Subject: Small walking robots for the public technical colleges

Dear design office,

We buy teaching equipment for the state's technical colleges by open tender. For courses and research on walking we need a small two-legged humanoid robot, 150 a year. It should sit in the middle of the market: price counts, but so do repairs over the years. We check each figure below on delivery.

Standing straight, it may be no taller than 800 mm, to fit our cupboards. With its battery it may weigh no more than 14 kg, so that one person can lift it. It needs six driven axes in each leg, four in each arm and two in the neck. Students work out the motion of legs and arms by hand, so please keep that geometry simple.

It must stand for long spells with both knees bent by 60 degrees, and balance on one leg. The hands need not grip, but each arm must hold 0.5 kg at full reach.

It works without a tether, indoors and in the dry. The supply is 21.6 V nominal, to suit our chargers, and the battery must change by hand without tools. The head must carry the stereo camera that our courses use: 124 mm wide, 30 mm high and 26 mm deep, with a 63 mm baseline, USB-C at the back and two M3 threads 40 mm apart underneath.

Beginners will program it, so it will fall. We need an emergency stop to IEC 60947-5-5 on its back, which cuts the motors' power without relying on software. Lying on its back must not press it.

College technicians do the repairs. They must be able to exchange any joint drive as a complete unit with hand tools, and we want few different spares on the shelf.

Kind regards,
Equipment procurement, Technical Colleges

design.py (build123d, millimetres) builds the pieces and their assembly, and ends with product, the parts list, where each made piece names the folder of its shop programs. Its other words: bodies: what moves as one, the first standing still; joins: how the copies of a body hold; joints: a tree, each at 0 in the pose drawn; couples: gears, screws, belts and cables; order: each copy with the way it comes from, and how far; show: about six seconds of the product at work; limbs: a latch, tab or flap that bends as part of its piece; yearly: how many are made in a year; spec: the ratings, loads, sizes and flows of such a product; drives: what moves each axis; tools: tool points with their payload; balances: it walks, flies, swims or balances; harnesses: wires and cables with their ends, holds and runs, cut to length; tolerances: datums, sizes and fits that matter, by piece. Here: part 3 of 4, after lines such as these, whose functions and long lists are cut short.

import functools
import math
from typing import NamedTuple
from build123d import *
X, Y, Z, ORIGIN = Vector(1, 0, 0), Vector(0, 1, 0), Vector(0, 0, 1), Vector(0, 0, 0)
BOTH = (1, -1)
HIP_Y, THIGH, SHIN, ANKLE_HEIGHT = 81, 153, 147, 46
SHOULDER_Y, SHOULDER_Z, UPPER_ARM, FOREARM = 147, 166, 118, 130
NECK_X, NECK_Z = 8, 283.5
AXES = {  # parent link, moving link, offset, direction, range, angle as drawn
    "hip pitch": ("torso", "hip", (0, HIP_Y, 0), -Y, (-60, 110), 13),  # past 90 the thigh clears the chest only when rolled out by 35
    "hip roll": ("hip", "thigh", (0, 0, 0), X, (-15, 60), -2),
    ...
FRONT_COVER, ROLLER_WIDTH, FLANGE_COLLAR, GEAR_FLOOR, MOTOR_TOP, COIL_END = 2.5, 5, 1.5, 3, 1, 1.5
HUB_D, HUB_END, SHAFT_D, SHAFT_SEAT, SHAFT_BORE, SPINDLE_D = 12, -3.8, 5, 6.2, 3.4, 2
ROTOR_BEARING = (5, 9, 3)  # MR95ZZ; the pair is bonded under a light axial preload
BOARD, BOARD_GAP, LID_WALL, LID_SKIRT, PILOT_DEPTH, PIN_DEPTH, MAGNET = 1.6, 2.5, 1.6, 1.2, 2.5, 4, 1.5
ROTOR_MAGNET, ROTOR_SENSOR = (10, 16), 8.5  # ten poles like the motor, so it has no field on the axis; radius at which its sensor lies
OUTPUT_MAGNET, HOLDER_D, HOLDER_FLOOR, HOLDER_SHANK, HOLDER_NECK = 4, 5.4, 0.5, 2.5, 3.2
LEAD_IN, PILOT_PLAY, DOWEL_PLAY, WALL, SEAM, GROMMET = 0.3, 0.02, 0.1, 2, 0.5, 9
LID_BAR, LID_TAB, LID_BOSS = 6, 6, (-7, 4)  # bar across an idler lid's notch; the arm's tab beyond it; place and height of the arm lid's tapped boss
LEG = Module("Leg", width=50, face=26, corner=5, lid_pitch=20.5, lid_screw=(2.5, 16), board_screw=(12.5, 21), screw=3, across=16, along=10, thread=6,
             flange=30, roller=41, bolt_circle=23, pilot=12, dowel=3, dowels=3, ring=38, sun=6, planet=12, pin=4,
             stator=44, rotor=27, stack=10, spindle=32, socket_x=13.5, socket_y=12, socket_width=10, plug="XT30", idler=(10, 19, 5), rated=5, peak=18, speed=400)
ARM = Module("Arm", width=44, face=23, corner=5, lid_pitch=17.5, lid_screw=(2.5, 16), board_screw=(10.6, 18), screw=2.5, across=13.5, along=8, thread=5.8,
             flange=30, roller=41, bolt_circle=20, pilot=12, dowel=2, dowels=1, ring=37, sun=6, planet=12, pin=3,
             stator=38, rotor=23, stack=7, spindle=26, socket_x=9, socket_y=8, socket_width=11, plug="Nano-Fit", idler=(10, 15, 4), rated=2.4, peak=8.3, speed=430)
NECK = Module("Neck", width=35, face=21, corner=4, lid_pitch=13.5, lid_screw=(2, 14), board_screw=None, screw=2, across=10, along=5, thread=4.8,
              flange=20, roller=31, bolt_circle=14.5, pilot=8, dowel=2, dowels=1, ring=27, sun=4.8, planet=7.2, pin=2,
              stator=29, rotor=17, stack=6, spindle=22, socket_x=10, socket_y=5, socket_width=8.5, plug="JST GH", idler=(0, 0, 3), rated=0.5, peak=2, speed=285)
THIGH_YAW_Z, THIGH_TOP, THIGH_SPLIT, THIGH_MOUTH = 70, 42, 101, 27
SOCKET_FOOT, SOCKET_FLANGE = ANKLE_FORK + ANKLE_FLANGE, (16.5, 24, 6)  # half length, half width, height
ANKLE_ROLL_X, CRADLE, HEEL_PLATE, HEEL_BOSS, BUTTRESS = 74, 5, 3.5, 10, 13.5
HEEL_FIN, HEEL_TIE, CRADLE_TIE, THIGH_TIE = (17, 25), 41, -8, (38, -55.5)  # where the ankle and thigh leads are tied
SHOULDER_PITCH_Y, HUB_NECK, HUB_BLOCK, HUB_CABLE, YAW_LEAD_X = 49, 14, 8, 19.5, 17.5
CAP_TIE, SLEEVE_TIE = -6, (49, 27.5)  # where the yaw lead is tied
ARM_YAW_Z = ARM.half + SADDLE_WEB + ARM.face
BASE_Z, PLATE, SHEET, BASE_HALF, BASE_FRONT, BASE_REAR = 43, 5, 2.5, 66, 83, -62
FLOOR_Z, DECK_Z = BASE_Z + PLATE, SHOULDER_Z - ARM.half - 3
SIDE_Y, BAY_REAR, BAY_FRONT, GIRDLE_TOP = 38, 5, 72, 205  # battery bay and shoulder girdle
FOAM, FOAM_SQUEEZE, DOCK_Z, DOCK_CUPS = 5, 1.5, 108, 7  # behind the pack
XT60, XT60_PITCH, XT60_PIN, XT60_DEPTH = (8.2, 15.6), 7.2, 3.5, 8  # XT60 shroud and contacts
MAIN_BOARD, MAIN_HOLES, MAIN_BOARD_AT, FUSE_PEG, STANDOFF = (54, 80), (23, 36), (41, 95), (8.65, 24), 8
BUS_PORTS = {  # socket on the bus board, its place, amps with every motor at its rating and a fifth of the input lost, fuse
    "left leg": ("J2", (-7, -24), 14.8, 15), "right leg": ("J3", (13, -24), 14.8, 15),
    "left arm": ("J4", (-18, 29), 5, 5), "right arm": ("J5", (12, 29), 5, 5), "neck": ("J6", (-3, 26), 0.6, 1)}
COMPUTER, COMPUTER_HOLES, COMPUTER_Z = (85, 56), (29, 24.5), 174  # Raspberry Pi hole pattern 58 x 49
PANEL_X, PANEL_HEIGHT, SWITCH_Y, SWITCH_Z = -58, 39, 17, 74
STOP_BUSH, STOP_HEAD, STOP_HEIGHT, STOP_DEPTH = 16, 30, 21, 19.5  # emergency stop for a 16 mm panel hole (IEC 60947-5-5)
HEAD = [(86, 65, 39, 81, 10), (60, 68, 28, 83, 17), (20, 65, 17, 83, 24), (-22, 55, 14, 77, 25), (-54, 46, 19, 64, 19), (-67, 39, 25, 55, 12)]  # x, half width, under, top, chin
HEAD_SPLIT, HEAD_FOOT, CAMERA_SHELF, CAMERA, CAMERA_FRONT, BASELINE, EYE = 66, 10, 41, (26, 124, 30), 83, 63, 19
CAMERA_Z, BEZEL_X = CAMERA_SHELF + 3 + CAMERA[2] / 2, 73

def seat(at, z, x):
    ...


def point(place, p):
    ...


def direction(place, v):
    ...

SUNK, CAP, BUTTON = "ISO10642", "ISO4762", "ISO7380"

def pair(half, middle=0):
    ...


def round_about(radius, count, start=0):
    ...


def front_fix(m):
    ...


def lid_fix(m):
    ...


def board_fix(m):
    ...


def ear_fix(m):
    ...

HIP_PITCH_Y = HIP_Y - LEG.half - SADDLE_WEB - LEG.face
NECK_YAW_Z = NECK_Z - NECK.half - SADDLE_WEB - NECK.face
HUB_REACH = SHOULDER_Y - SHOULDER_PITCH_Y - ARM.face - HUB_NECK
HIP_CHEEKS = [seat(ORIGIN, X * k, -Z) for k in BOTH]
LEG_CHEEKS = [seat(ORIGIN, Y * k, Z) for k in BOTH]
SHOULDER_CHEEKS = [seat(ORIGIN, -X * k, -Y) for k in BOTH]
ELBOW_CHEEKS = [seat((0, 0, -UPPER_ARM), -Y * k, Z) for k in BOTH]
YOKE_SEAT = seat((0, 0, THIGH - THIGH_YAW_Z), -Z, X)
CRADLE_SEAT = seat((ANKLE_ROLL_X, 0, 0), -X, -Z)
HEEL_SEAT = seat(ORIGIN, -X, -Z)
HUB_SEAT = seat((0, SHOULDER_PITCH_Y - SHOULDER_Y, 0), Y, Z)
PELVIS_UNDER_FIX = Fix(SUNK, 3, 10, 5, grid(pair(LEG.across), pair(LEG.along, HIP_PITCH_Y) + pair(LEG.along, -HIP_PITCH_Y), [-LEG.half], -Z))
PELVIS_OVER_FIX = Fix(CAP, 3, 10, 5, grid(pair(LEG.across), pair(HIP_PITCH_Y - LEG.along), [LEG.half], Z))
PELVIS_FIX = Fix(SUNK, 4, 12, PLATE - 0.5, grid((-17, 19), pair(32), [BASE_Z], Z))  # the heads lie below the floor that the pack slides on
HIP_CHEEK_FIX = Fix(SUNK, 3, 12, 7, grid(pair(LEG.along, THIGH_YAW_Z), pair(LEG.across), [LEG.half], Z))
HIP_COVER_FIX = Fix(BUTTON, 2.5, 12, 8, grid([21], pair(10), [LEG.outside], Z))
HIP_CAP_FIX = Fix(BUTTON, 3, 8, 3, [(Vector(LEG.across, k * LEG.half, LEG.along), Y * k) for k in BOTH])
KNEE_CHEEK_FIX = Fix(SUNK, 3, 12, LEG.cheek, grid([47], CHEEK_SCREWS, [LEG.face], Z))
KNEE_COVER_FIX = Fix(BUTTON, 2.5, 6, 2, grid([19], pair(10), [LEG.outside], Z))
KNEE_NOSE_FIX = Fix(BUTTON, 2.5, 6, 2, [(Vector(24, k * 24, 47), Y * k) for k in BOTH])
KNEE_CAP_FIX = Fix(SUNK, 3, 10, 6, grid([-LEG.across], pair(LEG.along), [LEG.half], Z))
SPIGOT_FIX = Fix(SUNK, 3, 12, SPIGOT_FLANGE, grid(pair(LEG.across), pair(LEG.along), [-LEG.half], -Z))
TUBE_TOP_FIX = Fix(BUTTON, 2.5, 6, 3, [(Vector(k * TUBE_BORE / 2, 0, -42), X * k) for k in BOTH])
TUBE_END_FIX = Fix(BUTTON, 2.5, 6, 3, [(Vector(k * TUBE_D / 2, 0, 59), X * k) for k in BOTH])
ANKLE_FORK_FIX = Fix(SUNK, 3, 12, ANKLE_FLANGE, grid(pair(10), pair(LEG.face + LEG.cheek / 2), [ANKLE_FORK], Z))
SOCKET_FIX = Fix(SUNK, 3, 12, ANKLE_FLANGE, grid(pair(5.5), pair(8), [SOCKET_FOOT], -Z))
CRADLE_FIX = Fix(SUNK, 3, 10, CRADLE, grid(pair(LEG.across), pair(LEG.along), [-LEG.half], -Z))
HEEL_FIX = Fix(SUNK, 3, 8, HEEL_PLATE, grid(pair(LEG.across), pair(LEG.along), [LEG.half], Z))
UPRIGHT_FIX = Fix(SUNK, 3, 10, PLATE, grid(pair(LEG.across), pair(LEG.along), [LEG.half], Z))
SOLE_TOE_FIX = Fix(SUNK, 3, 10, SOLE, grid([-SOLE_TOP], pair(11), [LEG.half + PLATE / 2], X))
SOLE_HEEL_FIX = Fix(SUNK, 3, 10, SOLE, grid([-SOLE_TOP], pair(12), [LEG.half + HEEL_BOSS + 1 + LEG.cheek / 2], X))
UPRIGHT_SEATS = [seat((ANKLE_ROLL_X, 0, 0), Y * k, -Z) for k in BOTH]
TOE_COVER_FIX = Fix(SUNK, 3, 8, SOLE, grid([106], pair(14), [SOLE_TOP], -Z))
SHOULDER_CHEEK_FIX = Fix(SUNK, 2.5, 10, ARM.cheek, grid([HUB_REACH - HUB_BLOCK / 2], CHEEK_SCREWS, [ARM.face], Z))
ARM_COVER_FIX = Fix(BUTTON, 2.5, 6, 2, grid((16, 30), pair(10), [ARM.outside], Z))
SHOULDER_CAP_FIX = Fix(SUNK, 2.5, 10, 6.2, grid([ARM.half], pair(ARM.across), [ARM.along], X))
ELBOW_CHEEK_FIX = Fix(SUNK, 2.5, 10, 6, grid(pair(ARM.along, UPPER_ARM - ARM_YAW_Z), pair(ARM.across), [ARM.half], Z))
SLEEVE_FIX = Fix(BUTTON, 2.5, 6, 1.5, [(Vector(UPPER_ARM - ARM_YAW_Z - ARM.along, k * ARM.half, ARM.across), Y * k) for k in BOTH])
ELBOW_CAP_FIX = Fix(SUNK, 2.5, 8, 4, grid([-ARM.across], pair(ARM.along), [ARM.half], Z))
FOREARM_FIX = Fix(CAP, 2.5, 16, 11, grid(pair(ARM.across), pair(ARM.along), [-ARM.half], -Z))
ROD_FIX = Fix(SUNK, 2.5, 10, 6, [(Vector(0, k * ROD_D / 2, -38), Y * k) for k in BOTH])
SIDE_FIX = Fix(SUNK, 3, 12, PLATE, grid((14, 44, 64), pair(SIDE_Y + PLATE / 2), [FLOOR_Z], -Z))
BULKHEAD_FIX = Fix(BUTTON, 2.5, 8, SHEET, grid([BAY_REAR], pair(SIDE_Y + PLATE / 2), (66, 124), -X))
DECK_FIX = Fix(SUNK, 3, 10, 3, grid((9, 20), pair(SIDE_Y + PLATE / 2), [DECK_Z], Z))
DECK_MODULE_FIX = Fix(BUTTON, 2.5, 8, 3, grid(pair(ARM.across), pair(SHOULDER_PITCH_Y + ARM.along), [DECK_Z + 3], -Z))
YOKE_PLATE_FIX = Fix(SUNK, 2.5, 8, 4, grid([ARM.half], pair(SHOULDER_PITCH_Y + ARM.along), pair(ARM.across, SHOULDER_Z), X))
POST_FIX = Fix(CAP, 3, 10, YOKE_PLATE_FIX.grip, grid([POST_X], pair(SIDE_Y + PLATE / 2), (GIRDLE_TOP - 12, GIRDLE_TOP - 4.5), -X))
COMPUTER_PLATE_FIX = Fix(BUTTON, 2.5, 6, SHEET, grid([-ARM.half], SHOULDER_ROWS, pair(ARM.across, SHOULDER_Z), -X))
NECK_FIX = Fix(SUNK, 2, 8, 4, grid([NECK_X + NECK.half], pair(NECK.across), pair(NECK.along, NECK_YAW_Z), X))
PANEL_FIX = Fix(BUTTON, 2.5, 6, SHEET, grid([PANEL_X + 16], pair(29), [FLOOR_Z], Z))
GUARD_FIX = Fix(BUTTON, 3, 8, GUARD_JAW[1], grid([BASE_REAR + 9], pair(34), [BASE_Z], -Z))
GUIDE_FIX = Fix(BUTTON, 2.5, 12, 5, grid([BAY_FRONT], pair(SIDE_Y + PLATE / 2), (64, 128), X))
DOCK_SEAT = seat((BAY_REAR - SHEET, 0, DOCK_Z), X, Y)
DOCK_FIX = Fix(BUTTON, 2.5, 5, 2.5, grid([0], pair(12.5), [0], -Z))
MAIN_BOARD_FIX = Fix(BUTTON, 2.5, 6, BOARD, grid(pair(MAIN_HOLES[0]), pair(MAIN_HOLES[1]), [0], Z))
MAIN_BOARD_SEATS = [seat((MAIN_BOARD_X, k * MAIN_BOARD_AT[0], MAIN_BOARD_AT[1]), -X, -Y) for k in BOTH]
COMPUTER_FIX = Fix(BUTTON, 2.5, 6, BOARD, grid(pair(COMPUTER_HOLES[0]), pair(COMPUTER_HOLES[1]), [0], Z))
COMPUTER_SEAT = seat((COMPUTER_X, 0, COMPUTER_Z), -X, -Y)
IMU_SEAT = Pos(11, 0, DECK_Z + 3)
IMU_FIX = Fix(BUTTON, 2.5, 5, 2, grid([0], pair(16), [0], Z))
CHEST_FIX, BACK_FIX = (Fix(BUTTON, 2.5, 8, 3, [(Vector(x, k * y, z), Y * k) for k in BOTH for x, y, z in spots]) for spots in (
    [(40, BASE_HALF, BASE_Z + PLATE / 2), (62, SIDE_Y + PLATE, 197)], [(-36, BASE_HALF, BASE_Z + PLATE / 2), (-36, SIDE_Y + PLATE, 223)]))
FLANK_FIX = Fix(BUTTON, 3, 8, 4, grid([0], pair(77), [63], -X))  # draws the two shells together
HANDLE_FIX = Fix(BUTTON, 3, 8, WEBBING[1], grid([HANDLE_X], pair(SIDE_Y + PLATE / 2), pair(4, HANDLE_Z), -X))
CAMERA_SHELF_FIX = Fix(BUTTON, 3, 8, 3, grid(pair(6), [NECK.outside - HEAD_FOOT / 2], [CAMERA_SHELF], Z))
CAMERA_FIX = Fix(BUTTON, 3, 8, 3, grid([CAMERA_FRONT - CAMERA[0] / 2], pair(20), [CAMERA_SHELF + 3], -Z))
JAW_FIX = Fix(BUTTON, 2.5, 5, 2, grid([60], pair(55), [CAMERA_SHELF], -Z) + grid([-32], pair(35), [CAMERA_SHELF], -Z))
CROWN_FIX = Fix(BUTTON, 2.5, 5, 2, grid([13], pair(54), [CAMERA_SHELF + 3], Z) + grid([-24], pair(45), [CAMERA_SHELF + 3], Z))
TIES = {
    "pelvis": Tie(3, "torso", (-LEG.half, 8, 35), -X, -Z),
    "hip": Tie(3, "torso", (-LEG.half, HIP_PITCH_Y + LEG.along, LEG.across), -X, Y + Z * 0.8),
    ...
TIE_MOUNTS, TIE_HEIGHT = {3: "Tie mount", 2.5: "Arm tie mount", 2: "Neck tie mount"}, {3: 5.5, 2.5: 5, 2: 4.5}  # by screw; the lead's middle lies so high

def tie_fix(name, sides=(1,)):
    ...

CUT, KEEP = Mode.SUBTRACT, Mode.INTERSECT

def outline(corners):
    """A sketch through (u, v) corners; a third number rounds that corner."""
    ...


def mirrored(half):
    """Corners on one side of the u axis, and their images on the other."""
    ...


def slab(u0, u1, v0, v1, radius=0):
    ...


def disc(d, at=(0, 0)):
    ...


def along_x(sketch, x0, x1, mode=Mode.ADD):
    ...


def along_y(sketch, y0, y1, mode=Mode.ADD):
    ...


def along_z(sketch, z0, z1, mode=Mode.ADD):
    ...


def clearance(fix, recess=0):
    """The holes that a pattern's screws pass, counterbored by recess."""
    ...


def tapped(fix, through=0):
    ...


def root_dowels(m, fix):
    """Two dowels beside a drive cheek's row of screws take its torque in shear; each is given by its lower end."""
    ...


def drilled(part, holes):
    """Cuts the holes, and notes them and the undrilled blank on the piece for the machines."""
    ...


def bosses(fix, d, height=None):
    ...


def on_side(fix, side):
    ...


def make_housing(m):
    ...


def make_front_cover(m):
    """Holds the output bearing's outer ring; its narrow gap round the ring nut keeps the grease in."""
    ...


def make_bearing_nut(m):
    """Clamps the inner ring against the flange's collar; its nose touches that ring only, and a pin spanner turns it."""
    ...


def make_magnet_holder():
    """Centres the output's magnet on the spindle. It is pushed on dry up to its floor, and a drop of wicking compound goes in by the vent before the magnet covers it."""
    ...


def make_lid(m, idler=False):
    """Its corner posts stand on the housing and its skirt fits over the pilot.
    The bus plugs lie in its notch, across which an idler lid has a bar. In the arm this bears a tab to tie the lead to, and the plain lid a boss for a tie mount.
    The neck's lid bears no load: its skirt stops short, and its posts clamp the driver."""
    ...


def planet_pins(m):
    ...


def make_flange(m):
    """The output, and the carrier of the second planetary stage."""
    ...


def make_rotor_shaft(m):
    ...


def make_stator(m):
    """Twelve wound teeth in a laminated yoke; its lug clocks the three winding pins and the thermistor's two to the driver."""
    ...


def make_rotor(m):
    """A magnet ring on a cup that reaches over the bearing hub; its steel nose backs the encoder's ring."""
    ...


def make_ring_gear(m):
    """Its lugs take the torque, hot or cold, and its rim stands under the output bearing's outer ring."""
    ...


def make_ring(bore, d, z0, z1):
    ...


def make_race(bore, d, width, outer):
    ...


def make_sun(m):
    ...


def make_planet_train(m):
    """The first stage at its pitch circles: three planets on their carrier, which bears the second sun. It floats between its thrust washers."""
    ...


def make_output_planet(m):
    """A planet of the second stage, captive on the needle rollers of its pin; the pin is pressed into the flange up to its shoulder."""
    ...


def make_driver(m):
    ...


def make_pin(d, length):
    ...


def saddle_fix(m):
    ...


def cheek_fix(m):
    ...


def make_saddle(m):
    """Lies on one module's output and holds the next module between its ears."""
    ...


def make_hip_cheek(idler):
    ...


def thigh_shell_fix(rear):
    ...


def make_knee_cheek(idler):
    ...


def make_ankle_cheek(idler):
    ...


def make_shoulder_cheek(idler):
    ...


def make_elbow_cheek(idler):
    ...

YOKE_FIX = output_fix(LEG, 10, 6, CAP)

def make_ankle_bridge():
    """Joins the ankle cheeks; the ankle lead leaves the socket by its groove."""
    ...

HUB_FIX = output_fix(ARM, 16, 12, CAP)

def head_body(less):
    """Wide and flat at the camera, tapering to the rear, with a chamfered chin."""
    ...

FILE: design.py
def make_head_shell(upper):
    fix = CROWN_FIX if upper else JAW_FIX
    with BuildPart() as room:
        add(head_body(WALL))
        for p, out in fix.spots:
            extrude(Plane(p, z_dir=out) * disc(9), 45, dir=out, mode=CUT)
    with BuildPart() as part:
        add(head_body(0))
        add(room.part, mode=CUT)
        along_z(slab(-100, 100, -100, 100), *((0, HEAD_SPLIT + SEAM) if upper else (HEAD_SPLIT, 100)), CUT)
        if upper:
            bosses(fix, 9, HEAD_SPLIT - CAMERA_SHELF)
        along_z(outline(mirrored([(66, 28, 26), (-54, 28, 24)])), 0, CAMERA_SHELF - 2, CUT)
        for k in BOTH:
            along_y(outline([(64, 67, 1), (64, 45, 1), (56, 46), (21, HEAD_SPLIT - 1), (21, 67)]), *sorted((k * 55, k * 80)), CUT)
        if not upper:  # the bezel's seam across the chin
            add(along_x(slab(-70, 70, 20, CAMERA_SHELF + 4), BEZEL_X, BEZEL_X + 0.8, Mode.PRIVATE) - head_body(0.6), mode=CUT)
        return drilled(part, clearance(fix, 45))


def make_face_plate():
    x, half, under, top, chin = HEAD[0]
    less = WALL + 0.4
    corners = [(under + less, half - 1.1 * chin - less / 2, 14), (under + chin + less / 2, half - less, 11), (top - less, half - less - 2, 12 - less)]
    with BuildPart() as part:
        along_x(outline([(v, u, r) for u, v, r in mirrored(corners)]), CAMERA_FRONT, x + 1.5)
        fillet(part.edges().group_by(Axis.X)[-1], 1.5)
        for y in pair(BASELINE / 2):
            along_x(disc(EYE, (y, CAMERA_Z)), CAMERA_FRONT, x + 2, CUT)
    return part.part


def make_camera():
    depth, width, height = CAMERA
    with BuildPart() as part:
        along_x(slab(-width / 2, width / 2, CAMERA_Z - height / 2, CAMERA_Z + height / 2, 14), CAMERA_FRONT - depth, CAMERA_FRONT)
        for y in pair(BASELINE / 2):
            along_x(disc(EYE - 1, (y, CAMERA_Z)), CAMERA_FRONT, CAMERA_FRONT + 2.5)
        return drilled(part, tapped(CAMERA_FIX))


def make_camera_cradle():
    """Its ears reach out to the screws of both head shells."""
    def ear(fix):
        x, y, _ = fix.spots[0][0]
        return [(x + 6, 34, 3), (x + 3.5, y + 3.3, 3), (x - 3.5, y + 3.3, 3), (x - 6, 34, 3)]
    with BuildPart() as part:
        along_z(outline(mirrored([(76, 26, 4), *ear(JAW_FIX), *ear(CROWN_FIX), (-14, 34, 3), (-20, 48.5, 3), (-28, 48.5, 3), (-36, 38, 3), (-36, 28, 2), (-16, 28, 3)])), CAMERA_SHELF, CAMERA_SHELF + 3)
        along_z(slab(-7, 38, -11, 11, 6), CAMERA_SHELF, CAMERA_SHELF + 3, CUT)
        return drilled(part, clearance(CAMERA_SHELF_FIX) + clearance(CAMERA_FIX) + tapped(JAW_FIX, 3) + tapped(CROWN_FIX, 3) + tapped(tie_fix("head"), 3))


# ---------------------------------------------------------------- where every copy sits, and the order of assembly
SIDES = {1: "left ", -1: "right "}
LINKS, JOINTS = {"torso": Rot(Z=180)}, []
for axis_name, (parent, child, offset_to, axis, limits, angle) in AXES.items():
    for side, prefix in ({1: ""} if "neck" in axis_name else SIDES).items():
        on = parent if parent == "torso" else prefix + parent
        way = Vector(side * axis.X, axis.Y, side * axis.Z)
        LINKS[prefix + child] = LINKS[on] * Pos(offset_to[0], side * offset_to[1], offset_to[2]) * Location(ORIGIN, way, angle)
        JOINTS.append({"name": prefix + axis_name, "type": "hinge", "on": on, "moves": prefix + child, "axis": way, "range": [v - angle for v in limits]})
HIP_HEIGHT = ANKLE_HEIGHT - LINKS["left foot"].position.Z
LINKS = {link: Pos(Z=HIP_HEIGHT) * place for link, place in LINKS.items()}
for joint in JOINTS:
    joint.update(at=LINKS[joint["moves"]].position, axis=direction(LINKS[joint["moves"]], joint["axis"]))
PLACES, BODIES, JOINS, COUPLES, DRIVES, DRIVERS = {}, {"torso": []}, [], [], [], {}
SCREW_NAMES = {SUNK: "Countersunk screw", CAP: "Cap screw", BUTTON: "Button screw"}
SCREWS, TIED = {}, {}
OPEN_AT = {}  # for a lead whose way is shut later: the copy after which it is laid, and the ends and holds that are done then


class Spot(NamedTuple):
    """A frame on a body, at which copies are placed and from which they come."""
    body: str
    place: Location

    def __mul__(self, shift):
        return Spot(self.body, self.place * shift)

    def copy(self, piece):
        PLACES.setdefault(piece, []).append(self.place)
        name = f"{piece}-{len(PLACES[piece])}"
        BODIES.setdefault(self.body, []).append(name)
        return name

    def put(self, names, way, travel=40, then=None):
        if then is not None:
            return [{"put": names, "path": [direction(self.place, way) * travel, direction(self.place, then)]}]
        return [{"put": names, "from": direction(self.place, way), "travel": travel}]

    def fit(self, piece, way, travel=40, then=None):
        return self.put([self.copy(piece)], way, travel, then)

    def group(self, name, steps, way, travel=60):
        return [{"group": name, "steps": steps}] + self.put(["@" + name], way, travel)

    def screws(self, fix, recess=0, then=None):
        piece, steps = f"{SCREW_NAMES[fix.head]} M{fix.d}x{fix.length}", {}
        SCREWS[piece] = fix[:3]
        for p, out in fix.spots:
            steps.setdefault(tuple(out), []).append((self * Location(Plane(p + out * fix.grip, z_dir=out))).copy(piece))
        return [step for out, names in steps.items() for step in self.put(names, out, fix.length + 2 + recess, then)]

    def mount(self, piece, way, *fixes, travel=40, recess=0):
        return self.fit(piece, way, travel) + [step for fix in fixes for step in self.screws(fix, recess)]


def link(name, place=Location(), side=0):
    """A spot on a link; on the right side the frame's z and x are the left's, mirrored."""
    body, plane = SIDES[side] + name if side and name != "torso" else name, Plane(place)
    if side < 0:
        place = seat(*(Vector(v.X, -v.Y, v.Z) for v in (plane.origin, plane.z_dir, plane.x_dir)))
    return Spot(body, LINKS[body] * place)


def last(piece):
    return f"{piece}-{len(PLACES[piece])}"


def fit_tie(name, side=0):
    tie = TIES[name]
    spot = link(tie.link, seat(tie.at, tie.out, tie.along), side)
    steps = spot.mount(TIE_MOUNTS[tie.screw], Z, tie_fix(name)._replace(spots=[(ORIGIN, Z)]), travel=10)
    TIED[name, side] = {"tie": last(TIE_MOUNTS[tie.screw]), "at": point(spot.place, Z * TIE_HEIGHT[tie.screw]), "along": direction(spot.place, X)}
    return steps


def joint_module(m, joint, case, output, way, idler=False, ties=()):
    """Builds one module aside and brings it in along way, in its own frame. The output is pressed and screwed together on the bench, and then lowered into mesh."""
    n, rotor, carrier = m.name + " ", Spot(joint + " rotor", case.place), Spot(joint + " carrier", case.place)
    housing, stator, ring = (case.copy(n + p) for p in ("housing", "stator", "ring gear"))
    shaft, cup, sun = (rotor.copy(n + p) for p in ("rotor shaft", "rotor", "sun gear"))
    flange, train = output.copy(n + "flange"), carrier.copy(n + "planet train")
    planets = [(output * Pos(*at)).copy(n + "output planet") for at in planet_pins(m)]  # all planets also spin on their pins
    roller_at = Pos(Z=m.case_top - ROLLER_WIDTH)
    roller = [(spot * roller_at).copy(f"Output bearing {m.flange} {race}") for spot, race in ((case, "outer"), (output, "inner"))]
    nut = (output * seat((0, 0, m.case_top), -Z, X)).copy(f"Bearing nut {m.flange}")
    target = (rotor * Pos(Z=m.magnet_z)).copy("Rotor encoder magnet")
    holder, magnet = ((output * Pos(Z=m.magnet_z)).copy(p) for p in ("Magnet holder", "Output encoder magnet"))
    spindle = (output * Pos(Z=m.spindle_z)).copy(n + "encoder spindle")
    dowels = [(output * Pos(x, y, m.face - PIN_DEPTH)).copy(f"Dowel {m.dowel}x8") for x, y in round_about(m.bolt_circle / 2, m.dowels)]
    driver = (case * seat((0, 0, m.case_end), -Z, X)).copy(n + "driver")
    steps = case.put([housing], Z)
    for k in (2, 1):
        races = [(spot * Pos(Z=GEAR_FLOOR - k * ROTOR_BEARING[2])).copy("Rotor bearing " + race) for spot, race in ((case, "outer"), (rotor, "inner"))]
        steps += case.put(races, Z)
        JOINS.extend([[races[0], housing, "glue"], [races[1], shaft, "glue"]])
    steps += case.put([stator], -Z)
    steps += case.group(joint + " rotor", case.put([shaft], Z) + case.put([cup], -Z) + case.put([target], -Z), -Z)
    steps += case.put([ring, sun, train], Z)
    bench = case.put([flange], Z) + case.put(planets, -Z) + case.put(roller, Z) + case.put([nut], Z) + case.put([spindle], -Z) + case.put(dowels, Z)
    steps += case.group(joint + " output", bench, Z) + case.mount(n + "front cover", Z, front_fix(m))
    steps += case.put([holder], -Z) + case.put([magnet], -Z)
    steps += case.put([driver], -Z) + (case.screws(board_fix(m)) if m.board_screw else [])
    steps += case.mount(n + ("idler lid" if idler else "lid"), -Z, lid_fix(m))
    JOINS.extend([a, b, "press"] for a, b in [(sun, shaft), (ring, housing), *((p, flange) for p in planets)])
    JOINS.extend([a, b, "glue"] for a, b in [(stator, housing), (cup, shaft), (target, cup), (roller[0], housing), (magnet, holder), (holder, spindle), *((p, flange) for p in (roller[1], spindle, *dowels))])
    JOINS.append([driver, stator, "solder"])
    hinge = next(j for j in JOINTS if j["name"] == joint)
    sense = 1 if hinge["moves"] == output.body else -1
    JOINTS.extend({"name": body, "type": "hinge", "on": case.body, "moves": body, "at": case.place.position, "axis": hinge["axis"]} for body in (carrier.body, rotor.body))
    COUPLES.append({"follows": carrier.body, "drive": joint, "ratio": sense * m.stage, "between": [train, planets[0]], "unit": True})
    COUPLES.append({"follows": rotor.body, "drive": carrier.body, "ratio": m.stage, "between": [sun, train], "unit": True})
    DRIVES.append({"joint": joint, "by": [stator, cup], "rated": m.rated, "peak": m.peak, "speed": m.speed, "brake": False})
    DRIVERS[joint] = driver
    return case.group(joint + " module", [*steps, *ties], way, 70)


def idler_bearing(m, piece, spot, module, face):
    """A piece with its bearing bonded in, slid onto the last pin that was placed; there a weak retaining compound lets go to a puller."""
    plate, pin = spot.copy(piece), last("Heel pivot" if "Heel" in piece else m.name + " idler lid")
    races = [(Spot(body, spot.place) * Pos(Z=face)).copy(f"{m.name} idler bearing {race}") for body, race in ((spot.body, "outer"), (module.body, "inner"))]
    JOINS.extend([[races[0], plate, "glue"], [races[1], pin, "glue"]])
    return spot.group(plate.lower(), spot.put([plate], Z) + spot.put(races, -Z), Z, 15)


def fit_root_dowels(m, fix, cheek, piece):
    pins = [(cheek * Pos(p)).copy(f"Dowel {m.dowel}x8") for p in root_dowels(m, fix)]
    JOINS.extend([pin, last(piece), "glue"] for pin in pins)
    return cheek.put(pins, Z, 10)


def fit_foot(side):
    s, on = SIDES[side], functools.partial(link, side=side)
    cradle, pitch, heel = on("ankle", CRADLE_SEAT), on("ankle", seat(ORIGIN, Y, -X)), on("foot", HEEL_SEAT)
    drive, idle = (on("shin", Pos(Z=-SHIN) * c) for c in LEG_CHEEKS)
    uprights = [on("foot", u) for u in UPRIGHT_SEATS]
    steps = joint_module(LEG, s + "ankle roll", on("foot", CRADLE_SEAT), cradle, Z, ties=fit_tie("foot", side)) + cradle.mount("Ankle cradle", Z, cheek_fix(LEG))
    steps += joint_module(LEG, s + "ankle pitch", pitch, drive, X, idler=True) + on("ankle").screws(CRADLE_FIX)
    steps += (on("ankle", HEEL_SEAT) * Rot(Z=90 * (1 - side))).mount("Heel pivot", Z, HEEL_FIX) + idler_bearing(LEG, "Heel upright", heel, pitch, LEG.half + HEEL_BOSS + 1)
    OPEN_AT[s + "ankle roll"] = last("Heel pivot"), "a", "hold 1", "hold 2", "b"
    steps += [step for u in uprights for step in u.mount("Toe upright", Z, UPRIGHT_FIX)]
    steps += on("foot").fit("Sole plate", -Z) + heel.screws(SOLE_HEEL_FIX) + [step for u in uprights for step in u.screws(SOLE_TOE_FIX)]
    return steps + drive.mount("Ankle drive cheek", Z, cheek_fix(LEG)) + idler_bearing(LEG, "Ankle idler cheek", idle, pitch, LEG.face)


def fit_shin(side):
    """A straight pipe, open at both ends: the ankle lead drops through it and is laid in its two grooves before knee and bridge are screwed over them."""
    shin, socket = link("shin", side=side), link("shin", Pos(Z=-SHIN), side)
    steps = shin.fit("Shin spigot", Z) + shin.mount("Shin tube", -Z, TUBE_TOP_FIX) + socket.mount("Ankle socket", -Z, TUBE_END_FIX)
    steps += (socket * seat((-6, 0, SOCKET_FOOT), -X, Z)).fit("Grommet", -X)
    JOINS.extend([last(a), last(b), "glue"] for a, b in (("Shin tube", "Shin spigot"), ("Shin tube", "Ankle socket"), ("Grommet", "Ankle socket")))
    OPEN_AT[SIDES[side] + "ankle pitch"] = last("Grommet"), "hold 2"
    return shin.group(SIDES[side] + "shin", steps, -Z) + shin.screws(SPIGOT_FIX) + socket.mount("Ankle bridge", -Z, SOCKET_FIX)


def fit_lower_leg(side):
    s, on = SIDES[side], functools.partial(link, side=side)
    shin, knee, yoke = on("shin"), on("shin", seat(ORIGIN, Y, -X)), on("knee fork", YOKE_SEAT)
    drive, idle = (on("knee fork", c) for c in LEG_CHEEKS)
    foot = shin.group(s + "foot", fit_foot(side), -Z) + (shin * Pos(Z=-SHIN)).screws(ANKLE_FORK_FIX)
    steps = joint_module(LEG, s + "knee", knee, drive, Z, idler=True, ties=fit_tie("knee inlet", side) + fit_tie("knee outlet", side)) + fit_shin(side) + foot
    steps += shin.mount("Knee cap", Z, KNEE_CAP_FIX, travel=60) + drive.mount("Knee drive cheek", Z, cheek_fix(LEG))
    yaw = joint_module(LEG, s + "thigh yaw", on("thigh", seat((0, 0, -THIGH_YAW_Z), -Z, -X)), yoke, Z) + yoke.mount("Knee yoke", Z, YOKE_FIX)
    steps += drive.group(s + "thigh", yaw + fit_root_dowels(LEG, KNEE_CHEEK_FIX, drive, "Knee yoke"), -Z) + drive.screws(KNEE_CHEEK_FIX)
    return steps + idler_bearing(LEG, "Knee idler cheek", idle, knee, LEG.face) + idle.screws(KNEE_CHEEK_FIX)


def fit_pelvis():
    torso = link("torso")
    steps = torso.fit("Pelvis", Z)
    saddles = {side: link("hip", seat((0, HIP_PITCH_Y - HIP_Y, 0), Y, Z), side) for side in SIDES}
    for side, s in SIDES.items():
        steps += joint_module(LEG, s + "hip pitch", link("torso", seat((0, HIP_PITCH_Y, 0), Y, -X), side), saddles[side], Z, ties=fit_tie("hip", side)) + fit_tie("pelvis", side)
    steps += torso.screws(PELVIS_UNDER_FIX) + torso.screws(PELVIS_OVER_FIX)
    for side, s in SIDES.items():
        roll, (drive, idle) = link("hip", seat(ORIGIN, X, Y), side), (link("thigh", c, side) for c in HIP_CHEEKS)
        lower = drive.group(s + "leg", fit_lower_leg(side), X)
        steps += saddles[side].mount("Hip saddle", Z, saddle_fix(LEG))
        steps += joint_module(LEG, s + "hip roll", roll, drive, X, idler=True) + saddles[side].screws(ear_fix(LEG))
        screwed = steps[-1]["put"][-1]
        OPEN_AT.update({s + "hip roll": (screwed, "a", "b"), s + "thigh yaw": (screwed, "a")})
        steps += roll.mount(s.capitalize() + "hip cap", X, HIP_CAP_FIX, recess=10)
        steps += drive.mount("Hip drive cheek", Z, cheek_fix(LEG)) + lower + drive.screws(HIP_CHEEK_FIX)
        steps += idler_bearing(LEG, "Hip idler cheek", idle, roll, LEG.face) + idle.screws(HIP_CHEEK_FIX) + fit_tie("thigh", side)
    return steps


def with_standoffs(piece, fix, seats, ties=()):
    torso = link("torso")
    plate = torso.copy(piece)
    posts = [(torso * place * Pos(p.X, p.Y, -STANDOFF)).copy("Standoff") for place in seats for p, _ in fix.spots]
    JOINS.extend([post, plate, "press"] for post in posts)
    return torso.group(piece.lower(), [*torso.put([plate], X), *torso.put(posts, X), *ties], -X)

def fit_frame():
    torso = link("torso")
    base = torso.fit("Base plate", Z) + torso.fit("Side plate", Z) + (torso * Pos(Y=-2 * SIDE_Y - PLATE)).fit("Side plate", Z) + torso.screws(SIDE_FIX)
    steps = torso.group("base", base, Z) + torso.screws(PELVIS_FIX)
    steps += torso.mount("Battery guide", X, GUIDE_FIX, travel=80)
    steps += with_standoffs("Bulkhead", MAIN_BOARD_FIX, MAIN_BOARD_SEATS) + torso.screws(BULKHEAD_FIX)
    steps += (torso * DOCK_SEAT).mount("Battery dock", -Z, DOCK_FIX)
    for y in pair(10.5):
        steps += (torso * seat((BAY_REAR, y, 90), X, Y)).fit("Battery pad", Z, 80)
        JOINS.append([last("Battery pad"), "Bulkhead-1", "glue"])
    steps, girdle = steps + torso.mount("Deck", -X, DECK_FIX, travel=60), torso.fit("Neck plate", X)
    for side, s in SIDES.items():
        ties = fit_tie("shoulder inlet", side) + fit_tie("shoulder outlet", side)
        girdle += joint_module(ARM, s + "shoulder pitch", link("torso", seat((0, SHOULDER_PITCH_Y, SHOULDER_Z), Y, Z), side), link("shoulder fork", HUB_SEAT, side), Z, ties=ties)
    steps += torso.group("shoulder girdle", girdle + torso.screws(YOKE_PLATE_FIX), -X, 100) + torso.screws(POST_FIX)
    steps += [step for k in BOTH for step in torso.screws(on_side(DECK_MODULE_FIX, k), then=Y * k * 50)]
    steps += (torso * IMU_SEAT).mount("Inertial unit", Z, IMU_FIX, travel=110)
    for piece, place in zip(("Bus board", "Power board"), MAIN_BOARD_SEATS):
        steps += (torso * place).mount(piece, Z, MAIN_BOARD_FIX)
    rocker, stop = (torso * seat((PANEL_X, y, SWITCH_Z), -X, Y) for y in pair(SWITCH_Y))
    panel = (torso * Pos(PANEL_X, 0, FLOOR_Z)).fit("Switch panel", Z) + rocker.fit("Logic switch", Z) + stop.fit("Stop switch", Z) + stop.fit("Stop switch nut", -Z)
    JOINS.append(["Logic switch-1", "Switch panel-1", "snap"])
    steps += torso.group("switches", panel, -X) + torso.screws(PANEL_FIX) + torso.mount("Switch guard", -X, GUARD_FIX, travel=50)
    steps += with_standoffs("Computer plate", COMPUTER_FIX, [COMPUTER_SEAT], fit_tie("neck inlet") + fit_tie("camera plug")) + torso.screws(COMPUTER_PLATE_FIX)
    computer = torso * COMPUTER_SEAT
    JOINS.extend([["Heat sink-1", "Computer-1", "glue"], ["Fan-1", "Heat sink-1", "glue"]])  # both come fastened by the computer's maker
    return steps + computer.put([computer.copy("Computer"), computer.copy("Heat sink"), (computer * Pos(-2, 0, BOARD + 11)).copy("Fan")], Z) + computer.screws(COMPUTER_FIX)


def fit_arm(side):
    s, on = SIDES[side], functools.partial(link, side=side)
    roll, saddle = on("shoulder", seat(ORIGIN, -X, Z)), on("shoulder", seat((0, 0, -ARM_YAW_Z), Z, Y))
    forearm, elbow = on("forearm"), on("forearm", seat(ORIGIN, -Y, X))
    drive, idle = (on("upper arm", c) for c in ELBOW_CHEEKS)
    lower = joint_module(ARM, s + "elbow", elbow, drive, Z, idler=True, ties=fit_tie("forearm", side)) + forearm.mount("Elbow cap", Z, ELBOW_CAP_FIX, travel=60)
    lower += forearm.fit("Forearm plate", -Z) + forearm.mount("Forearm socket", -Z, FOREARM_FIX) + forearm.mount("Forearm rod", -Z, ROD_FIX)
    lower += (forearm * Pos(Z=-FOREARM)).fit("Ball hand", -Z)
    JOINS.append([last("Ball hand"), last("Forearm rod"), "glue"])
    arm = joint_module(ARM, s + "arm yaw", on("upper arm", seat((0, 0, -ARM_YAW_Z), Z, Y)), saddle, Z, ties=fit_tie("upper arm", side)) + saddle.mount("Arm saddle", Z, saddle_fix(ARM))
    arm += drive.mount("Elbow drive cheek", Z, ELBOW_CHEEK_FIX) + drive.group(s + "forearm", lower, -Z) + drive.screws(cheek_fix(ARM))
    arm += idler_bearing(ARM, "Elbow idler cheek", idle, elbow, ARM.face) + idle.screws(ELBOW_CHEEK_FIX)
    drive, idle = (on("shoulder fork", c) for c in SHOULDER_CHEEKS)
    arm += joint_module(ARM, s + "shoulder roll", roll, drive, X, idler=True) + saddle.screws(ear_fix(ARM))
    steps = on("shoulder fork", HUB_SEAT).mount("Shoulder hub", Z, HUB_FIX) + on("shoulder fork", seat((0, -HUB_REACH, HUB_CABLE), Y, Z)).fit("Arm grommet", Z)
    JOINS.append([last("Arm grommet"), last("Shoulder hub"), "glue"])
    steps += fit_root_dowels(ARM, SHOULDER_CHEEK_FIX, drive, "Shoulder hub") + drive.mount("Shoulder drive cheek", Z, SHOULDER_CHEEK_FIX)
    steps += drive.group(s + "arm", arm, -Z) + drive.screws(cheek_fix(ARM))
    return steps + idler_bearing(ARM, "Shoulder idler cheek", idle, roll, ARM.face) + idle.screws(SHOULDER_CHEEK_FIX)


def fit_head():
    torso, head, cheek = link("torso"), link("head"), link("head", LEG_CHEEKS[0])
    saddle = link("neck", Pos(Z=NECK_YAW_Z - NECK_Z))
    steps = joint_module(NECK, "neck yaw", torso * seat((NECK_X, 0, NECK_YAW_Z), Z, -X), saddle, Z, ties=fit_tie("neck root")) + torso.screws(NECK_FIX)
    steps += saddle.mount("Neck saddle", Z, saddle_fix(NECK))
    steps += joint_module(NECK, "neck pitch", link("neck", seat(ORIGIN, Y, -X)), cheek, Y, ties=fit_tie("neck")) + saddle.screws(ear_fix(NECK))
    steps += cheek.mount("Head cheek", Z, cheek_fix(NECK))
    jaw = head.fit("Camera cradle", Z) + fit_tie("head") + head.mount("Stereo camera", Z, CAMERA_FIX) + head.mount("Lower head shell", -Z, JAW_FIX, travel=60)
    return steps + head.group("head", jaw, Z) + head.screws(CAMERA_SHELF_FIX)


def with_inserts(spot, piece, fix, travel):
    cover = spot.copy(piece)
    inserts = [(spot * Location(Plane(p, z_dir=out))).copy("Insert") for p, out in fix.spots]
    JOINS.extend([insert, cover, "press"] for insert in inserts)  # the knurled inserts are melted in
    return spot.group(cover.lower(), spot.put([cover], Z) + spot.put(inserts, fix.spots[0][1], 10), X, travel)


def fit_limb_covers(side):
    on, steps = functools.partial(link, side=side), []
    foot, fork = on("foot"), on("knee fork")
    for rear, piece in enumerate(("Front thigh shell", "Rear thigh shell")):
        cheek = on("thigh", HIP_CHEEKS[rear])
        steps += on("thigh", Rot(Z=180 * rear)).fit(piece, X) + cheek.screws(thigh_shell_fix(rear), 15) + cheek.mount("Hip cover", Z, HIP_COVER_FIX)
    for k, piece, cheek in zip(BOTH, ("Left knee cover", "Right knee cover"), LEG_CHEEKS):
        steps += fork.mount(piece, Y * k, KNEE_COVER_FIX.at(cheek), on_side(KNEE_NOSE_FIX, k), recess=12)
    steps += with_inserts(foot, "Toe cover", TOE_COVER_FIX, 80) + foot.screws(TOE_COVER_FIX) + (foot * Pos(Z=-ANKLE_HEIGHT)).fit("Sole pad", -Z)
    JOINS.append([last("Sole pad"), last("Sole pad").replace("pad", "plate"), "glue"])
    cap = on("shoulder", seat(ORIGIN, -X, Z))
    steps += cap.fit("Shoulder cap", X, ARM.width + LID_TAB + 1, then=Y * side * 80) + cap.screws(SHOULDER_CAP_FIX)
    for cheek in SHOULDER_CHEEKS:
        steps += on("shoulder fork", cheek).mount("Shoulder cover", Z, ARM_COVER_FIX)
    steps += on("upper arm", ELBOW_CHEEKS[0]).mount("Arm drive cover", Z, ARM_COVER_FIX, SLEEVE_FIX)
    return steps + on("upper arm", ELBOW_CHEEKS[1]).mount("Arm idler cover", Z, ARM_COVER_FIX)


def fit_battery():
    """The pack slides onto its dock through the chest's opening, until its latch clicks."""
    pack = link("torso", Pos(Z=FLOOR_Z))
    JOINS.append(["Battery lamp-1", "Battery-1", "glue"])  # the lamp comes built into the pack
    return pack.put([pack.copy("Battery"), (pack * seat((BASE_FRONT, 0, 16), X, Y)).copy("Battery lamp")], X, 110)


def fit_shells():
    torso, head = link("torso"), link("head")
    steps = with_inserts(torso, "Chest shell", FLANK_FIX, 120) + torso.screws(CHEST_FIX) + torso.mount("Back shell", -X, BACK_FIX, travel=90) + torso.screws(FLANK_FIX, 60)
    steps += torso.mount("Handle", -X, HANDLE_FIX, travel=60, recess=16)
    JOINS.append(["Face plate-1", "Stereo camera-1", "glue"])
    return steps + head.mount("Upper head shell", Z, CROWN_FIX) + head.fit("Face plate", X)


ORDER = fit_pelvis() + fit_frame() + fit_arm(1) + fit_arm(-1) + fit_head()
CLOSING = fit_limb_covers(1) + fit_limb_covers(-1) + fit_shells() + fit_battery()


# ---------------------------------------------------------------- wiring
# Battery rail: pack, 21.6 V, 30 A, through its dock to the power board's 30 A fuse; the pack's own protection cuts off above that too.
# Motor rail: power board, 21.6 V, to the bus board; the controller shares out 29 A steady, and the stop switch opens it without software.
# Logic rail: power board through the logic switch and a 2 A fuse, 5 V 3 A, to the computer, which feeds its fan, the camera and the inertial unit.
# Each motor, its thermistor and its two encoders are served by the driver in their module; there are no brakes.
# Five chains carry the motor rail and a twisted CAN FD pair from the bus board through the drivers, each for all its motors at their rating, with their losses.
# No fuse is larger than what it guards. Leg: 14.8 A, fuse 15, contacts 15, wire 15.6. Arm: 5 A, fuse 5, contacts 6, wire 8.8. Neck: 0.6 A, fuse 1, contacts 1, wire 3.3.
# The slow fuses pass the peaks of a second, such as 22 A when hip, knee and ankle push together; the leg's contacts bear 30 A that long.
class Hold(NamedTuple):
    by: str  # a grommet in the piece, or a tie through or round it
    piece: str
    link: str
    at: tuple
    along: Vector


LEG_PLUG, ARM_PLUG = 19, 16.6  # the plugs lie this far behind a module's middle
TAB_TIE, ARM_TAIL = ARM.half + LID_TAB / 2, 9  # the tie on an arm lid's tab, and the length in which the wires fan out from there to the plug

# For the lead to each joint: the socket that it takes there (+y or -y on the module; the next lead leaves by the other), its cover,
# and its way as free lengths, tie mounts by name, other holds and (link, x, y, z).
LEG_LEADS = {
    "hip pitch": (1, "twisted", [76, ("torso", -35, 16, 56), "pelvis", 29]),
    "hip roll": (1, "white sleeve", [48, ("torso", -32, 15, -2), "hip", 182,
                                     ("torso", -48, 56, 34), ("torso", -76, 76, 33), ("hip", -84, 16, 20), ("hip", -60, 28, 4), Hold("tie", "Hip cap", "hip", (-30, 30.8, 16.5), X), 15]),
    "thigh yaw": (1, "braid", [40, ("hip", -13, 30.5, -2), ("hip", -17, 30.8, 9), Hold("tie", "Hip cap", "hip", (-27, 30.8, 11.5), -X), 98, ("hip", -48, 28, 2), ("thigh", -56, 12, -36),
                               Hold("tie", "Rear thigh shell", "thigh", (-THIGH_TIE[0], 6.7, LEG_PLUG - THIGH_YAW_Z), X), 16.5]),
    "knee": (1, "braid", [42, ("thigh", -35, -8, -58), "thigh", 116, ("knee fork", -48, 8, 36), ("shin", -52, 18, 0), ("shin", -38, 19, 2), "knee inlet", 41, ("shin", -32, -6, 18)]),
    "ankle pitch": (1, "grey braid", [47, ("shin", -30.5, 2, -4), "knee outlet", 128, ("shin", -17, 0, -28), ("shin", 0, 0, -48), ("shin", 0, 0, -96),
                                      Hold("Grommet", "Ankle socket", "shin", (-10, 0, SOCKET_FOOT - SHIN), -X), 114, ("ankle", -26, -6, 48), ("ankle", -57, -17, 24),
                                      Hold("tie", "Heel pivot", "ankle", (-HEEL_TIE, -21, 4.2), X), 20.5]),
    "ankle roll": (-1, "braid", [40, ("ankle", -31.5, -19, -18), Hold("tie", "Ankle cradle", "ankle", (CRADLE_TIE, -18.5, -28.5), X), 96, ("foot", 40, -11, -33.5),
                                 "foot", 41, ("foot", 94, -5, -31)]),
}
# Free lengths from the first and the last hold of a leg lead to the plugs of its CAN pair
CAN_TAILS = {"hip pitch": (76, 37), "hip roll": (42, 24), "thigh yaw": (34, 15.5), "knee": (40, 42), "ankle pitch": (43, 18.5), "ankle roll": (48, 33)}
ARM_LEADS = {
    "shoulder pitch": (-1, "twisted", [78, ("torso", -28, 22, 131), "shoulder inlet", 57, ("torso", -2, 18, 184), ("torso", -7, 25, 194)]),
    "shoulder roll": (-1, "braid", [36, ("torso", 8, 37, 193), "shoulder outlet", 158, ("torso", 34, 76, 186), ("torso", 44, 77, 158), ("torso", 22, 77, 136),
                                    Hold("Arm grommet", "Shoulder hub", "shoulder fork", (0, HUB_BLOCK / 2 - HUB_REACH, HUB_CABLE), Y), 84, ("shoulder fork", 8, -36, 40), ("shoulder", 16, -12, 42),
                                    Hold("tie", "Arm idler lid", "shoulder", (ARM_PLUG + 1, -ARM.socket_y, TAB_TIE), -Z), ARM_TAIL]),
    "arm yaw": (-1, "braid", [50, ("shoulder", YAW_LEAD_X, 16, 24), ("shoulder", YAW_LEAD_X, 24, 15), Hold("tie", "Shoulder cap", "shoulder", (YAW_LEAD_X, 24.4, CAP_TIE), -Z), 128,
                              ("shoulder", 24, 26, -24), ("upper arm", 0, 42, -32), ("upper arm", 16, 50, -48), ("upper arm", 8, 42, -65),
                              Hold("tie", "Arm idler cover", "upper arm", (5.2, SLEEVE_TIE[1], -ARM_YAW_Z - ARM_PLUG), -Y), 12]),
    "elbow": (1, "braid", [70, ("upper arm", -3, 24, -72), ("upper arm", -8, -12, -77), "upper arm", 116, ("upper arm", 20, 0, -80), ("upper arm", 42, 8, -90), ("forearm", 37, -14, 2), "forearm", 36, ("forearm", 28, 5, 17)]),
}
NECK_LEADS = {
    "neck yaw": (-1, "twisted", [112, ("torso", -20, 30, 132), ("torso", -15, 10, 146), "neck inlet", 36]),
    "neck pitch": (1, "braid", [31, ("torso", -14, 2, 231), "neck root", 68, ("torso", -28, 12, 268), "neck", 32, ("neck", -23, -6, 14)]),
}
CHAINS = {  # leads, wire for power, and the twisted pair with its size across
    "leg": (LEG_LEADS, "AWG16 PTFE flex", ("2xAWG26 PTFE torsion twisted pair", 1.74)),
    "arm": (ARM_LEADS, "AWG20 PTFE flex", ("2xAWG26 PTFE torsion twisted pair", 1.74)),
    "neck": (NECK_LEADS, "AWG26 PTFE flex", ("2xAWG28 PTFE torsion twisted pair", 1.56))}
BUS_NETS = ("VBUS", "CANH", "CANL")
FINE_WIRE = "AWG28 PTFE flex"  # 0.8 across, for JST SH and GH contacts
COVERS = [copy for step in CLOSING for copy in step.get("put", ())]


def hold(stop, spot, mirror_y):
    at, piece = point(spot.place, mirror_y(stop.at)), stop.piece if stop.by == "tie" else stop.by
    _, copy = min(((place.position - at).length, f"{name}-{k}") for name in PLACES if name.lower().endswith(piece.lower()) for k, place in enumerate(PLACES[name], 1))
    return {"tie" if stop.by == "tie" else "by": copy, "at": at, "along": direction(spot.place, mirror_y(stop.along))} | ({"after": copy} if copy in COVERS else {})


def harness(name, start, end, way, cover=None, side=0, **conductors):
    via, holds, mirror_y = ["a"], {}, lambda v: Vector(*(c * k for c, k in zip(v, (1, side or 1, 1))))
    for stop in way:
        if isinstance(stop, (Hold, str)):
            via.append(f"hold {len(holds) + 1}")
            holds[via[-1]] = TIED[stop, side] if isinstance(stop, str) else hold(stop, link(stop.link, side=side), mirror_y)
        else:
            via.append(point(link(stop[0], side=side).place, mirror_y(stop[1:])) if isinstance(stop, tuple) else stop)
    ends = {key: end | {"keyed": "labelled with its socket"} for key, end in (("a", start), ("b", end))}
    return {"name": name, "ends": ends, "holds": holds, "runs": [{"via": via + ["b"]} | ({"cover": cover} if cover else {})], **conductors}


def timed(lead):
    """A lead is laid before the covers go on; one whose way is shut before that is laid early, and finished then. A tie on a cover is closed once that is on."""
    late = {"after": ORDER[-1]["put"][-1]}
    step, *done = OPEN_AT.get(lead["name"].lower().removesuffix(" lead"), [late["after"]])
    rest = {kind: {name: ({} if name.removesuffix(" CAN") in done else late) | stop for name, stop in lead[kind].items()} for kind in ("ends", "holds") if done}
    return lead | rest | {"after": step}


def can_ref(ref):
    """The CAN socket beside a leg's power socket: J11 beside J1."""
    return "J1" + ref[1:]


def on_board(board, ref):
    return {"board": board, "ref": ref}


def on_unit(piece, by, at, out, row):
    place = PLACES[piece][0]
    return {"on": piece + "-1", "by": by, "at": point(place, at), "out": direction(place, out), "row": direction(place, row)}


def straight_through(*wires):
    """Each wire joins like pins of both ends: pin, net, kind, colour, amps."""
    return [[net, f"a.{pin}", f"b.{pin}", f"{kind} {colour}", amps] for pin, net, kind, colour, amps in wires]


def with_can_plugs(lead, tails):
    """In the legs the pair leaves the bundle at its first and last hold, for plugs of its own."""
    via, ends = lead["runs"][0]["via"], lead["ends"]
    first, final = via.index("hold 1"), via.index(f"hold {len(lead['holds'])}")
    branches = [["a CAN", tails[0], *via[2:first + 1]], [via[final], tails[1], *via[final + 2:-1], "b CAN"]]
    return lead | {"ends": ends | {key + " CAN": end | {"ref": can_ref(end["ref"])} for key, end in ends.items()}, "runs": lead["runs"] + branches}


def chain(port, bus):
    (leads, power, (data, across)), prefix = CHAINS[port.split()[-1]], port[:port.find(" ") + 1]
    side, (ref, _, amps, _) = {"left ": 1, "right ": -1, "": 0}[prefix], BUS_PORTS[port]
    plus, minus, high, low, plug = (2, 1, "1", "2", " CAN") if leads is LEG_LEADS else (1, 2, "3", "4", "")
    start, names = on_board("Bus board-1", ref), [f"{net}{bus}>{net}" for net in BUS_NETS]
    for k, (joint, (socket, cover, way)) in enumerate(leads.items()):
        into, onward = (on_board(DRIVERS[prefix + joint], j) for j in ("J2", "J1")[::socket * (side or 1)])
        load = round(amps * (1 - k / len(leads)), 1)
        wires = straight_through((plus, names[0], power, "red", load), (minus, "GND", power, "black", load))
        can = {"kind": data, "d": across, "from": "a" + plug, "to": "b" + plug, "cores": [[names[1], high, high, "yellow", 0.05], [names[2], low, low, "green", 0.05]]}
        into["fitted_in_place"] = joint in ("ankle pitch", "shoulder roll")  # threaded through the shin or the hub before the plugs go on
        lead = harness(f"{prefix}{joint} lead".capitalize(), start, into, way, cover, side, wires=wires, cables=[can])
        yield with_can_plugs(lead, CAN_TAILS[joint]) if plug else lead
        start, names = onward, BUS_NETS


def two_core(plus, minus, gauge, amps):
    return straight_through((1, plus, f"AWG{gauge} silicone", "red", amps), (2, minus, f"AWG{gauge} silicone", "black", amps))


def xt60_cores(plus, amps):
    """Pin 1, on the bevelled side, is the minus."""
    return straight_through((1, "GND", "AWG12 silicone", "black", amps), (2, plus, "AWG12 silicone", "red", amps))


def computer_socket(x, by):
    return on_unit("Computer", by, (x, -COMPUTER[1] / 2, BOARD + 3), -Y, X)


def switch_lugs(piece, depth):
    return on_unit(piece, "solder", (0, 0, -depth), -Z, X) | {"pitch": 7}


HARNESSES = [lead for bus, port in enumerate(BUS_PORTS, 1) for lead in chain(port, bus)]
HARNESSES += [
    harness("Battery lead", on_unit("Battery dock", "solder", (0, 0, -DOCK_CUPS), -Z, Y) | {"pitch": XT60_PITCH}, on_board("Power board-1", "J1"),
            [73, ("torso", -46, -15, 110)], wires=xt60_cores("BAT", 30)),
    harness("Motor rail", on_board("Power board-1", "J2"), on_board("Bus board-1", "J1"), [70, ("torso", -50, 0, 91)], wires=xt60_cores("VBUS", 29)),
    harness("Logic switch lead", on_board("Power board-1", "J3"), switch_lugs("Logic switch", 17), [60, ("torso", -24, -8, 74)], "twisted", wires=two_core("LOGIC", "ON", 22, 1)),
    harness("Stop switch lead", on_board("Power board-1", "J4"), switch_lugs("Stop switch", STOP_DEPTH), [48, ("torso", -24, -32, 67)], "twisted", wires=two_core("ON", "ARMED", 26, 0.01)),
    harness("Computer supply", on_board("Power board-1", "J5"), computer_socket(16, "JST XH 2"), [34, ("torso", -33, -18, 128)], wires=two_core("+5V", "GND", 22, 3)),
    harness("Bus link", on_board("Bus board-1", "J7"), on_unit("Computer", "USB-A", (COMPUTER[0] / 2, -11, BOARD + 10), X, Y) | {"exit": X},
            [140, ("torso", -36, 16, 112), ("torso", -60, -20, 130), ("torso", -62, -44, 150)],
            cables=[{"kind": "screened USB cable", "d": 2.8, "from": "a", "to": "b", "cores": [["USB_DM", "2", "2", "white", 0.02], ["USB_DP", "3", "3", "green", 0.02], ["GND", "4", "4", "black", 0.02]]}]),
    harness("Inertial lead", on_unit("Inertial unit", "JST GH 4", (-9, 0, 6), -X, Y), computer_socket(0, "JST SH 4"), [50, ("torso", -12, 0, 142), ("torso", -25, 0, 132)], "twisted",
            wires=straight_through((1, "+5V", FINE_WIRE, "red", 0.04), (2, "TX>RX", FINE_WIRE, "white", 0.01), (3, "RX>TX", FINE_WIRE, "blue", 0.01), (4, "GND", FINE_WIRE, "black", 0.04))),
    harness("Camera lead", on_unit("Computer", "USB-C", (0, COMPUTER[1] / 2, BOARD + 1.7), Y, X), on_unit("Stereo camera", "USB-C", (CAMERA_FRONT - CAMERA[0], 0, CAMERA_Z), -X, Y),
            [13.8, "camera plug", 146, ("torso", -44, 0, 268), ("head", -42, 0, 30), "head", 59], "braid", cables=[{"kind": "USB torsion robot cable", "d": 3, "from": "a", "to": "b", "amps": 0.4}]),
]
HARNESSES = [timed(lead) for lead in HARNESSES]


def copies(name, piece):
    return [place * Part(piece.wrapped) for place in PLACES[name]]


if __name__ == "__main__":
    assembly = Compound(children=[
        *copies("Leg housing", make_housing(LEG)),  # Leg housing
        *copies("Leg front cover", make_front_cover(LEG)),  # Leg front cover
        *copies("Leg lid", make_lid(LEG)),  # Leg lid
        *copies("Leg idler lid", make_lid(LEG, idler=True)),  # Leg idler lid
        *copies("Leg flange", make_flange(LEG)),  # Leg flange
        *copies("Leg rotor shaft", make_rotor_shaft(LEG)),  # Leg rotor shaft
        *copies("Leg driver", make_driver(LEG)),  # Leg driver
        *copies("Leg stator", make_stator(LEG)),  # Leg stator
        *copies("Leg rotor", make_rotor(LEG)),  # Leg rotor
        *copies("Leg ring gear", make_ring_gear(LEG)),  # Leg ring gear
        *copies("Leg sun gear", make_sun(LEG)),  # Leg sun gear
        *copies("Leg planet train", make_planet_train(LEG)),  # Leg planet train
        *copies("Leg output planet", make_output_planet(LEG)),  # Leg output planet
        *copies("Leg encoder spindle", make_pin(SPINDLE_D, LEG.spindle)),  # Leg encoder spindle
        *copies("Arm housing", make_housing(ARM)),  # Arm housing
        *copies("Arm front cover", make_front_cover(ARM)),  # Arm front cover
        *copies("Arm lid", make_lid(ARM)),  # Arm lid
        *copies("Arm idler lid", make_lid(ARM, idler=True)),  # Arm idler lid
        *copies("Arm flange", make_flange(ARM)),  # Arm flange
        *copies("Arm rotor shaft", make_rotor_shaft(ARM)),  # Arm rotor shaft
        *copies("Arm driver", make_driver(ARM)),  # Arm driver
        *copies("Arm stator", make_stator(ARM)),  # Arm stator
        *copies("Arm rotor", make_rotor(ARM)),  # Arm rotor
        *copies("Arm ring gear", make_ring_gear(ARM)),  # Arm ring gear
        *copies("Arm sun gear", make_sun(ARM)),  # Arm sun gear
        *copies("Arm planet train", make_planet_train(ARM)),  # Arm planet train
        *copies("Arm output planet", make_output_planet(ARM)),  # Arm output planet
        *copies("Arm encoder spindle", make_pin(SPINDLE_D, ARM.spindle)),  # Arm encoder spindle
        *copies("Neck housing", make_housing(NECK)),  # Neck housing
        *copies("Neck front cover", make_front_cover(NECK)),  # Neck front cover
        *copies("Neck lid", make_lid(NECK)),  # Neck lid
        *copies("Neck flange", make_flange(NECK)),  # Neck flange
        *copies("Neck rotor shaft", make_rotor_shaft(NECK)),  # Neck rotor shaft
        *copies("Neck driver", make_driver(NECK)),  # Neck driver
        *copies("Neck stator", make_stator(NECK)),  # Neck stator
        *copies("Neck rotor", make_rotor(NECK)),  # Neck rotor
        *copies("Neck ring gear", make_ring_gear(NECK)),  # Neck ring gear
        *copies("Neck sun gear", make_sun(NECK)),  # Neck sun gear
        *copies("Neck planet train", make_planet_train(NECK)),  # Neck planet train
        *copies("Neck output planet", make_output_planet(NECK)),  # Neck output planet
        *copies("Neck encoder spindle", make_pin(SPINDLE_D, NECK.spindle)),  # Neck encoder spindle
        *copies("Output bearing 30 outer", make_race(LEG.flange, LEG.roller, ROLLER_WIDTH, outer=True)),  # Output bearing 30 outer
        *copies("Output bearing 20 outer", make_race(NECK.flange, NECK.roller, ROLLER_WIDTH, outer=True)),  # Output bearing 20 outer
        *copies("Rotor bearing outer", make_race(*ROTOR_BEARING, outer=True)),  # Rotor bearing outer
        *copies("Leg idler bearing outer", make_race(*LEG.idler, outer=True)),  # Leg idler bearing outer
        *copies("Arm idler bearing outer", make_race(*ARM.idler, outer=True)),  # Arm idler bearing outer
        *copies("Output bearing 30 inner", make_race(LEG.flange, LEG.roller, ROLLER_WIDTH, outer=False)),  # Output bearing 30 inner
        *copies("Output bearing 20 inner", make_race(NECK.flange, NECK.roller, ROLLER_WIDTH, outer=False)),  # Output bearing 20 inner
        *copies("Rotor bearing inner", make_race(*ROTOR_BEARING, outer=False)),  # Rotor bearing inner
        *copies("Leg idler bearing inner", make_race(*LEG.idler, outer=False)),  # Leg idler bearing inner
        *copies("Arm idler bearing inner", make_race(*ARM.idler, outer=False)),  # Arm idler bearing inner
        *copies("Rotor encoder magnet", make_ring(*ROTOR_MAGNET, 0, MAGNET)),  # Rotor encoder magnet
        *copies("Output encoder magnet", make_ring(0, OUTPUT_MAGNET, 0, MAGNET)),  # Output encoder magnet
        *copies("Magnet holder", make_magnet_holder()),  # Magnet holder
        *copies("Bearing nut 30", make_bearing_nut(LEG)),  # Bearing nut 30
        *copies("Bearing nut 20", make_bearing_nut(NECK)),  # Bearing nut 20
        *copies("Dowel 3x8", make_pin(3, 8)),  # Dowel 3x8
        *copies("Dowel 2x8", make_pin(2, 8)),  # Dowel 2x8
        *copies("Hip saddle", make_saddle(LEG)),  # Hip saddle
        *copies("Arm saddle", make_saddle(ARM)),  # Arm saddle
        *copies("Neck saddle", make_saddle(NECK)),  # Neck saddle
        *copies("Hip drive cheek", make_hip_cheek(idler=False)),  # Hip drive cheek
        *copies("Hip idler cheek", make_hip_cheek(idler=True)),  # Hip idler cheek
        *copies("Knee drive cheek", make_knee_cheek(idler=False)),  # Knee drive cheek
        *copies("Knee idler cheek", make_knee_cheek(idler=True)),  # Knee idler cheek
        *copies("Ankle drive cheek", make_ankle_cheek(idler=False)),  # Ankle drive cheek
        *copies("Ankle idler cheek", make_ankle_cheek(idler=True)),  # Ankle idler cheek
        *copies("Shoulder drive cheek", make_shoulder_cheek(idler=False)),  # Shoulder drive cheek
        *copies("Shoulder idler cheek", make_shoulder_cheek(idler=True)),  # Shoulder idler cheek
        *copies("Elbow drive cheek", make_elbow_cheek(idler=False)),  # Elbow drive cheek
        *copies("Elbow idler cheek", make_elbow_cheek(idler=True)),  # Elbow idler cheek
        *copies("Ankle bridge", make_ankle_bridge()),  # Ankle bridge
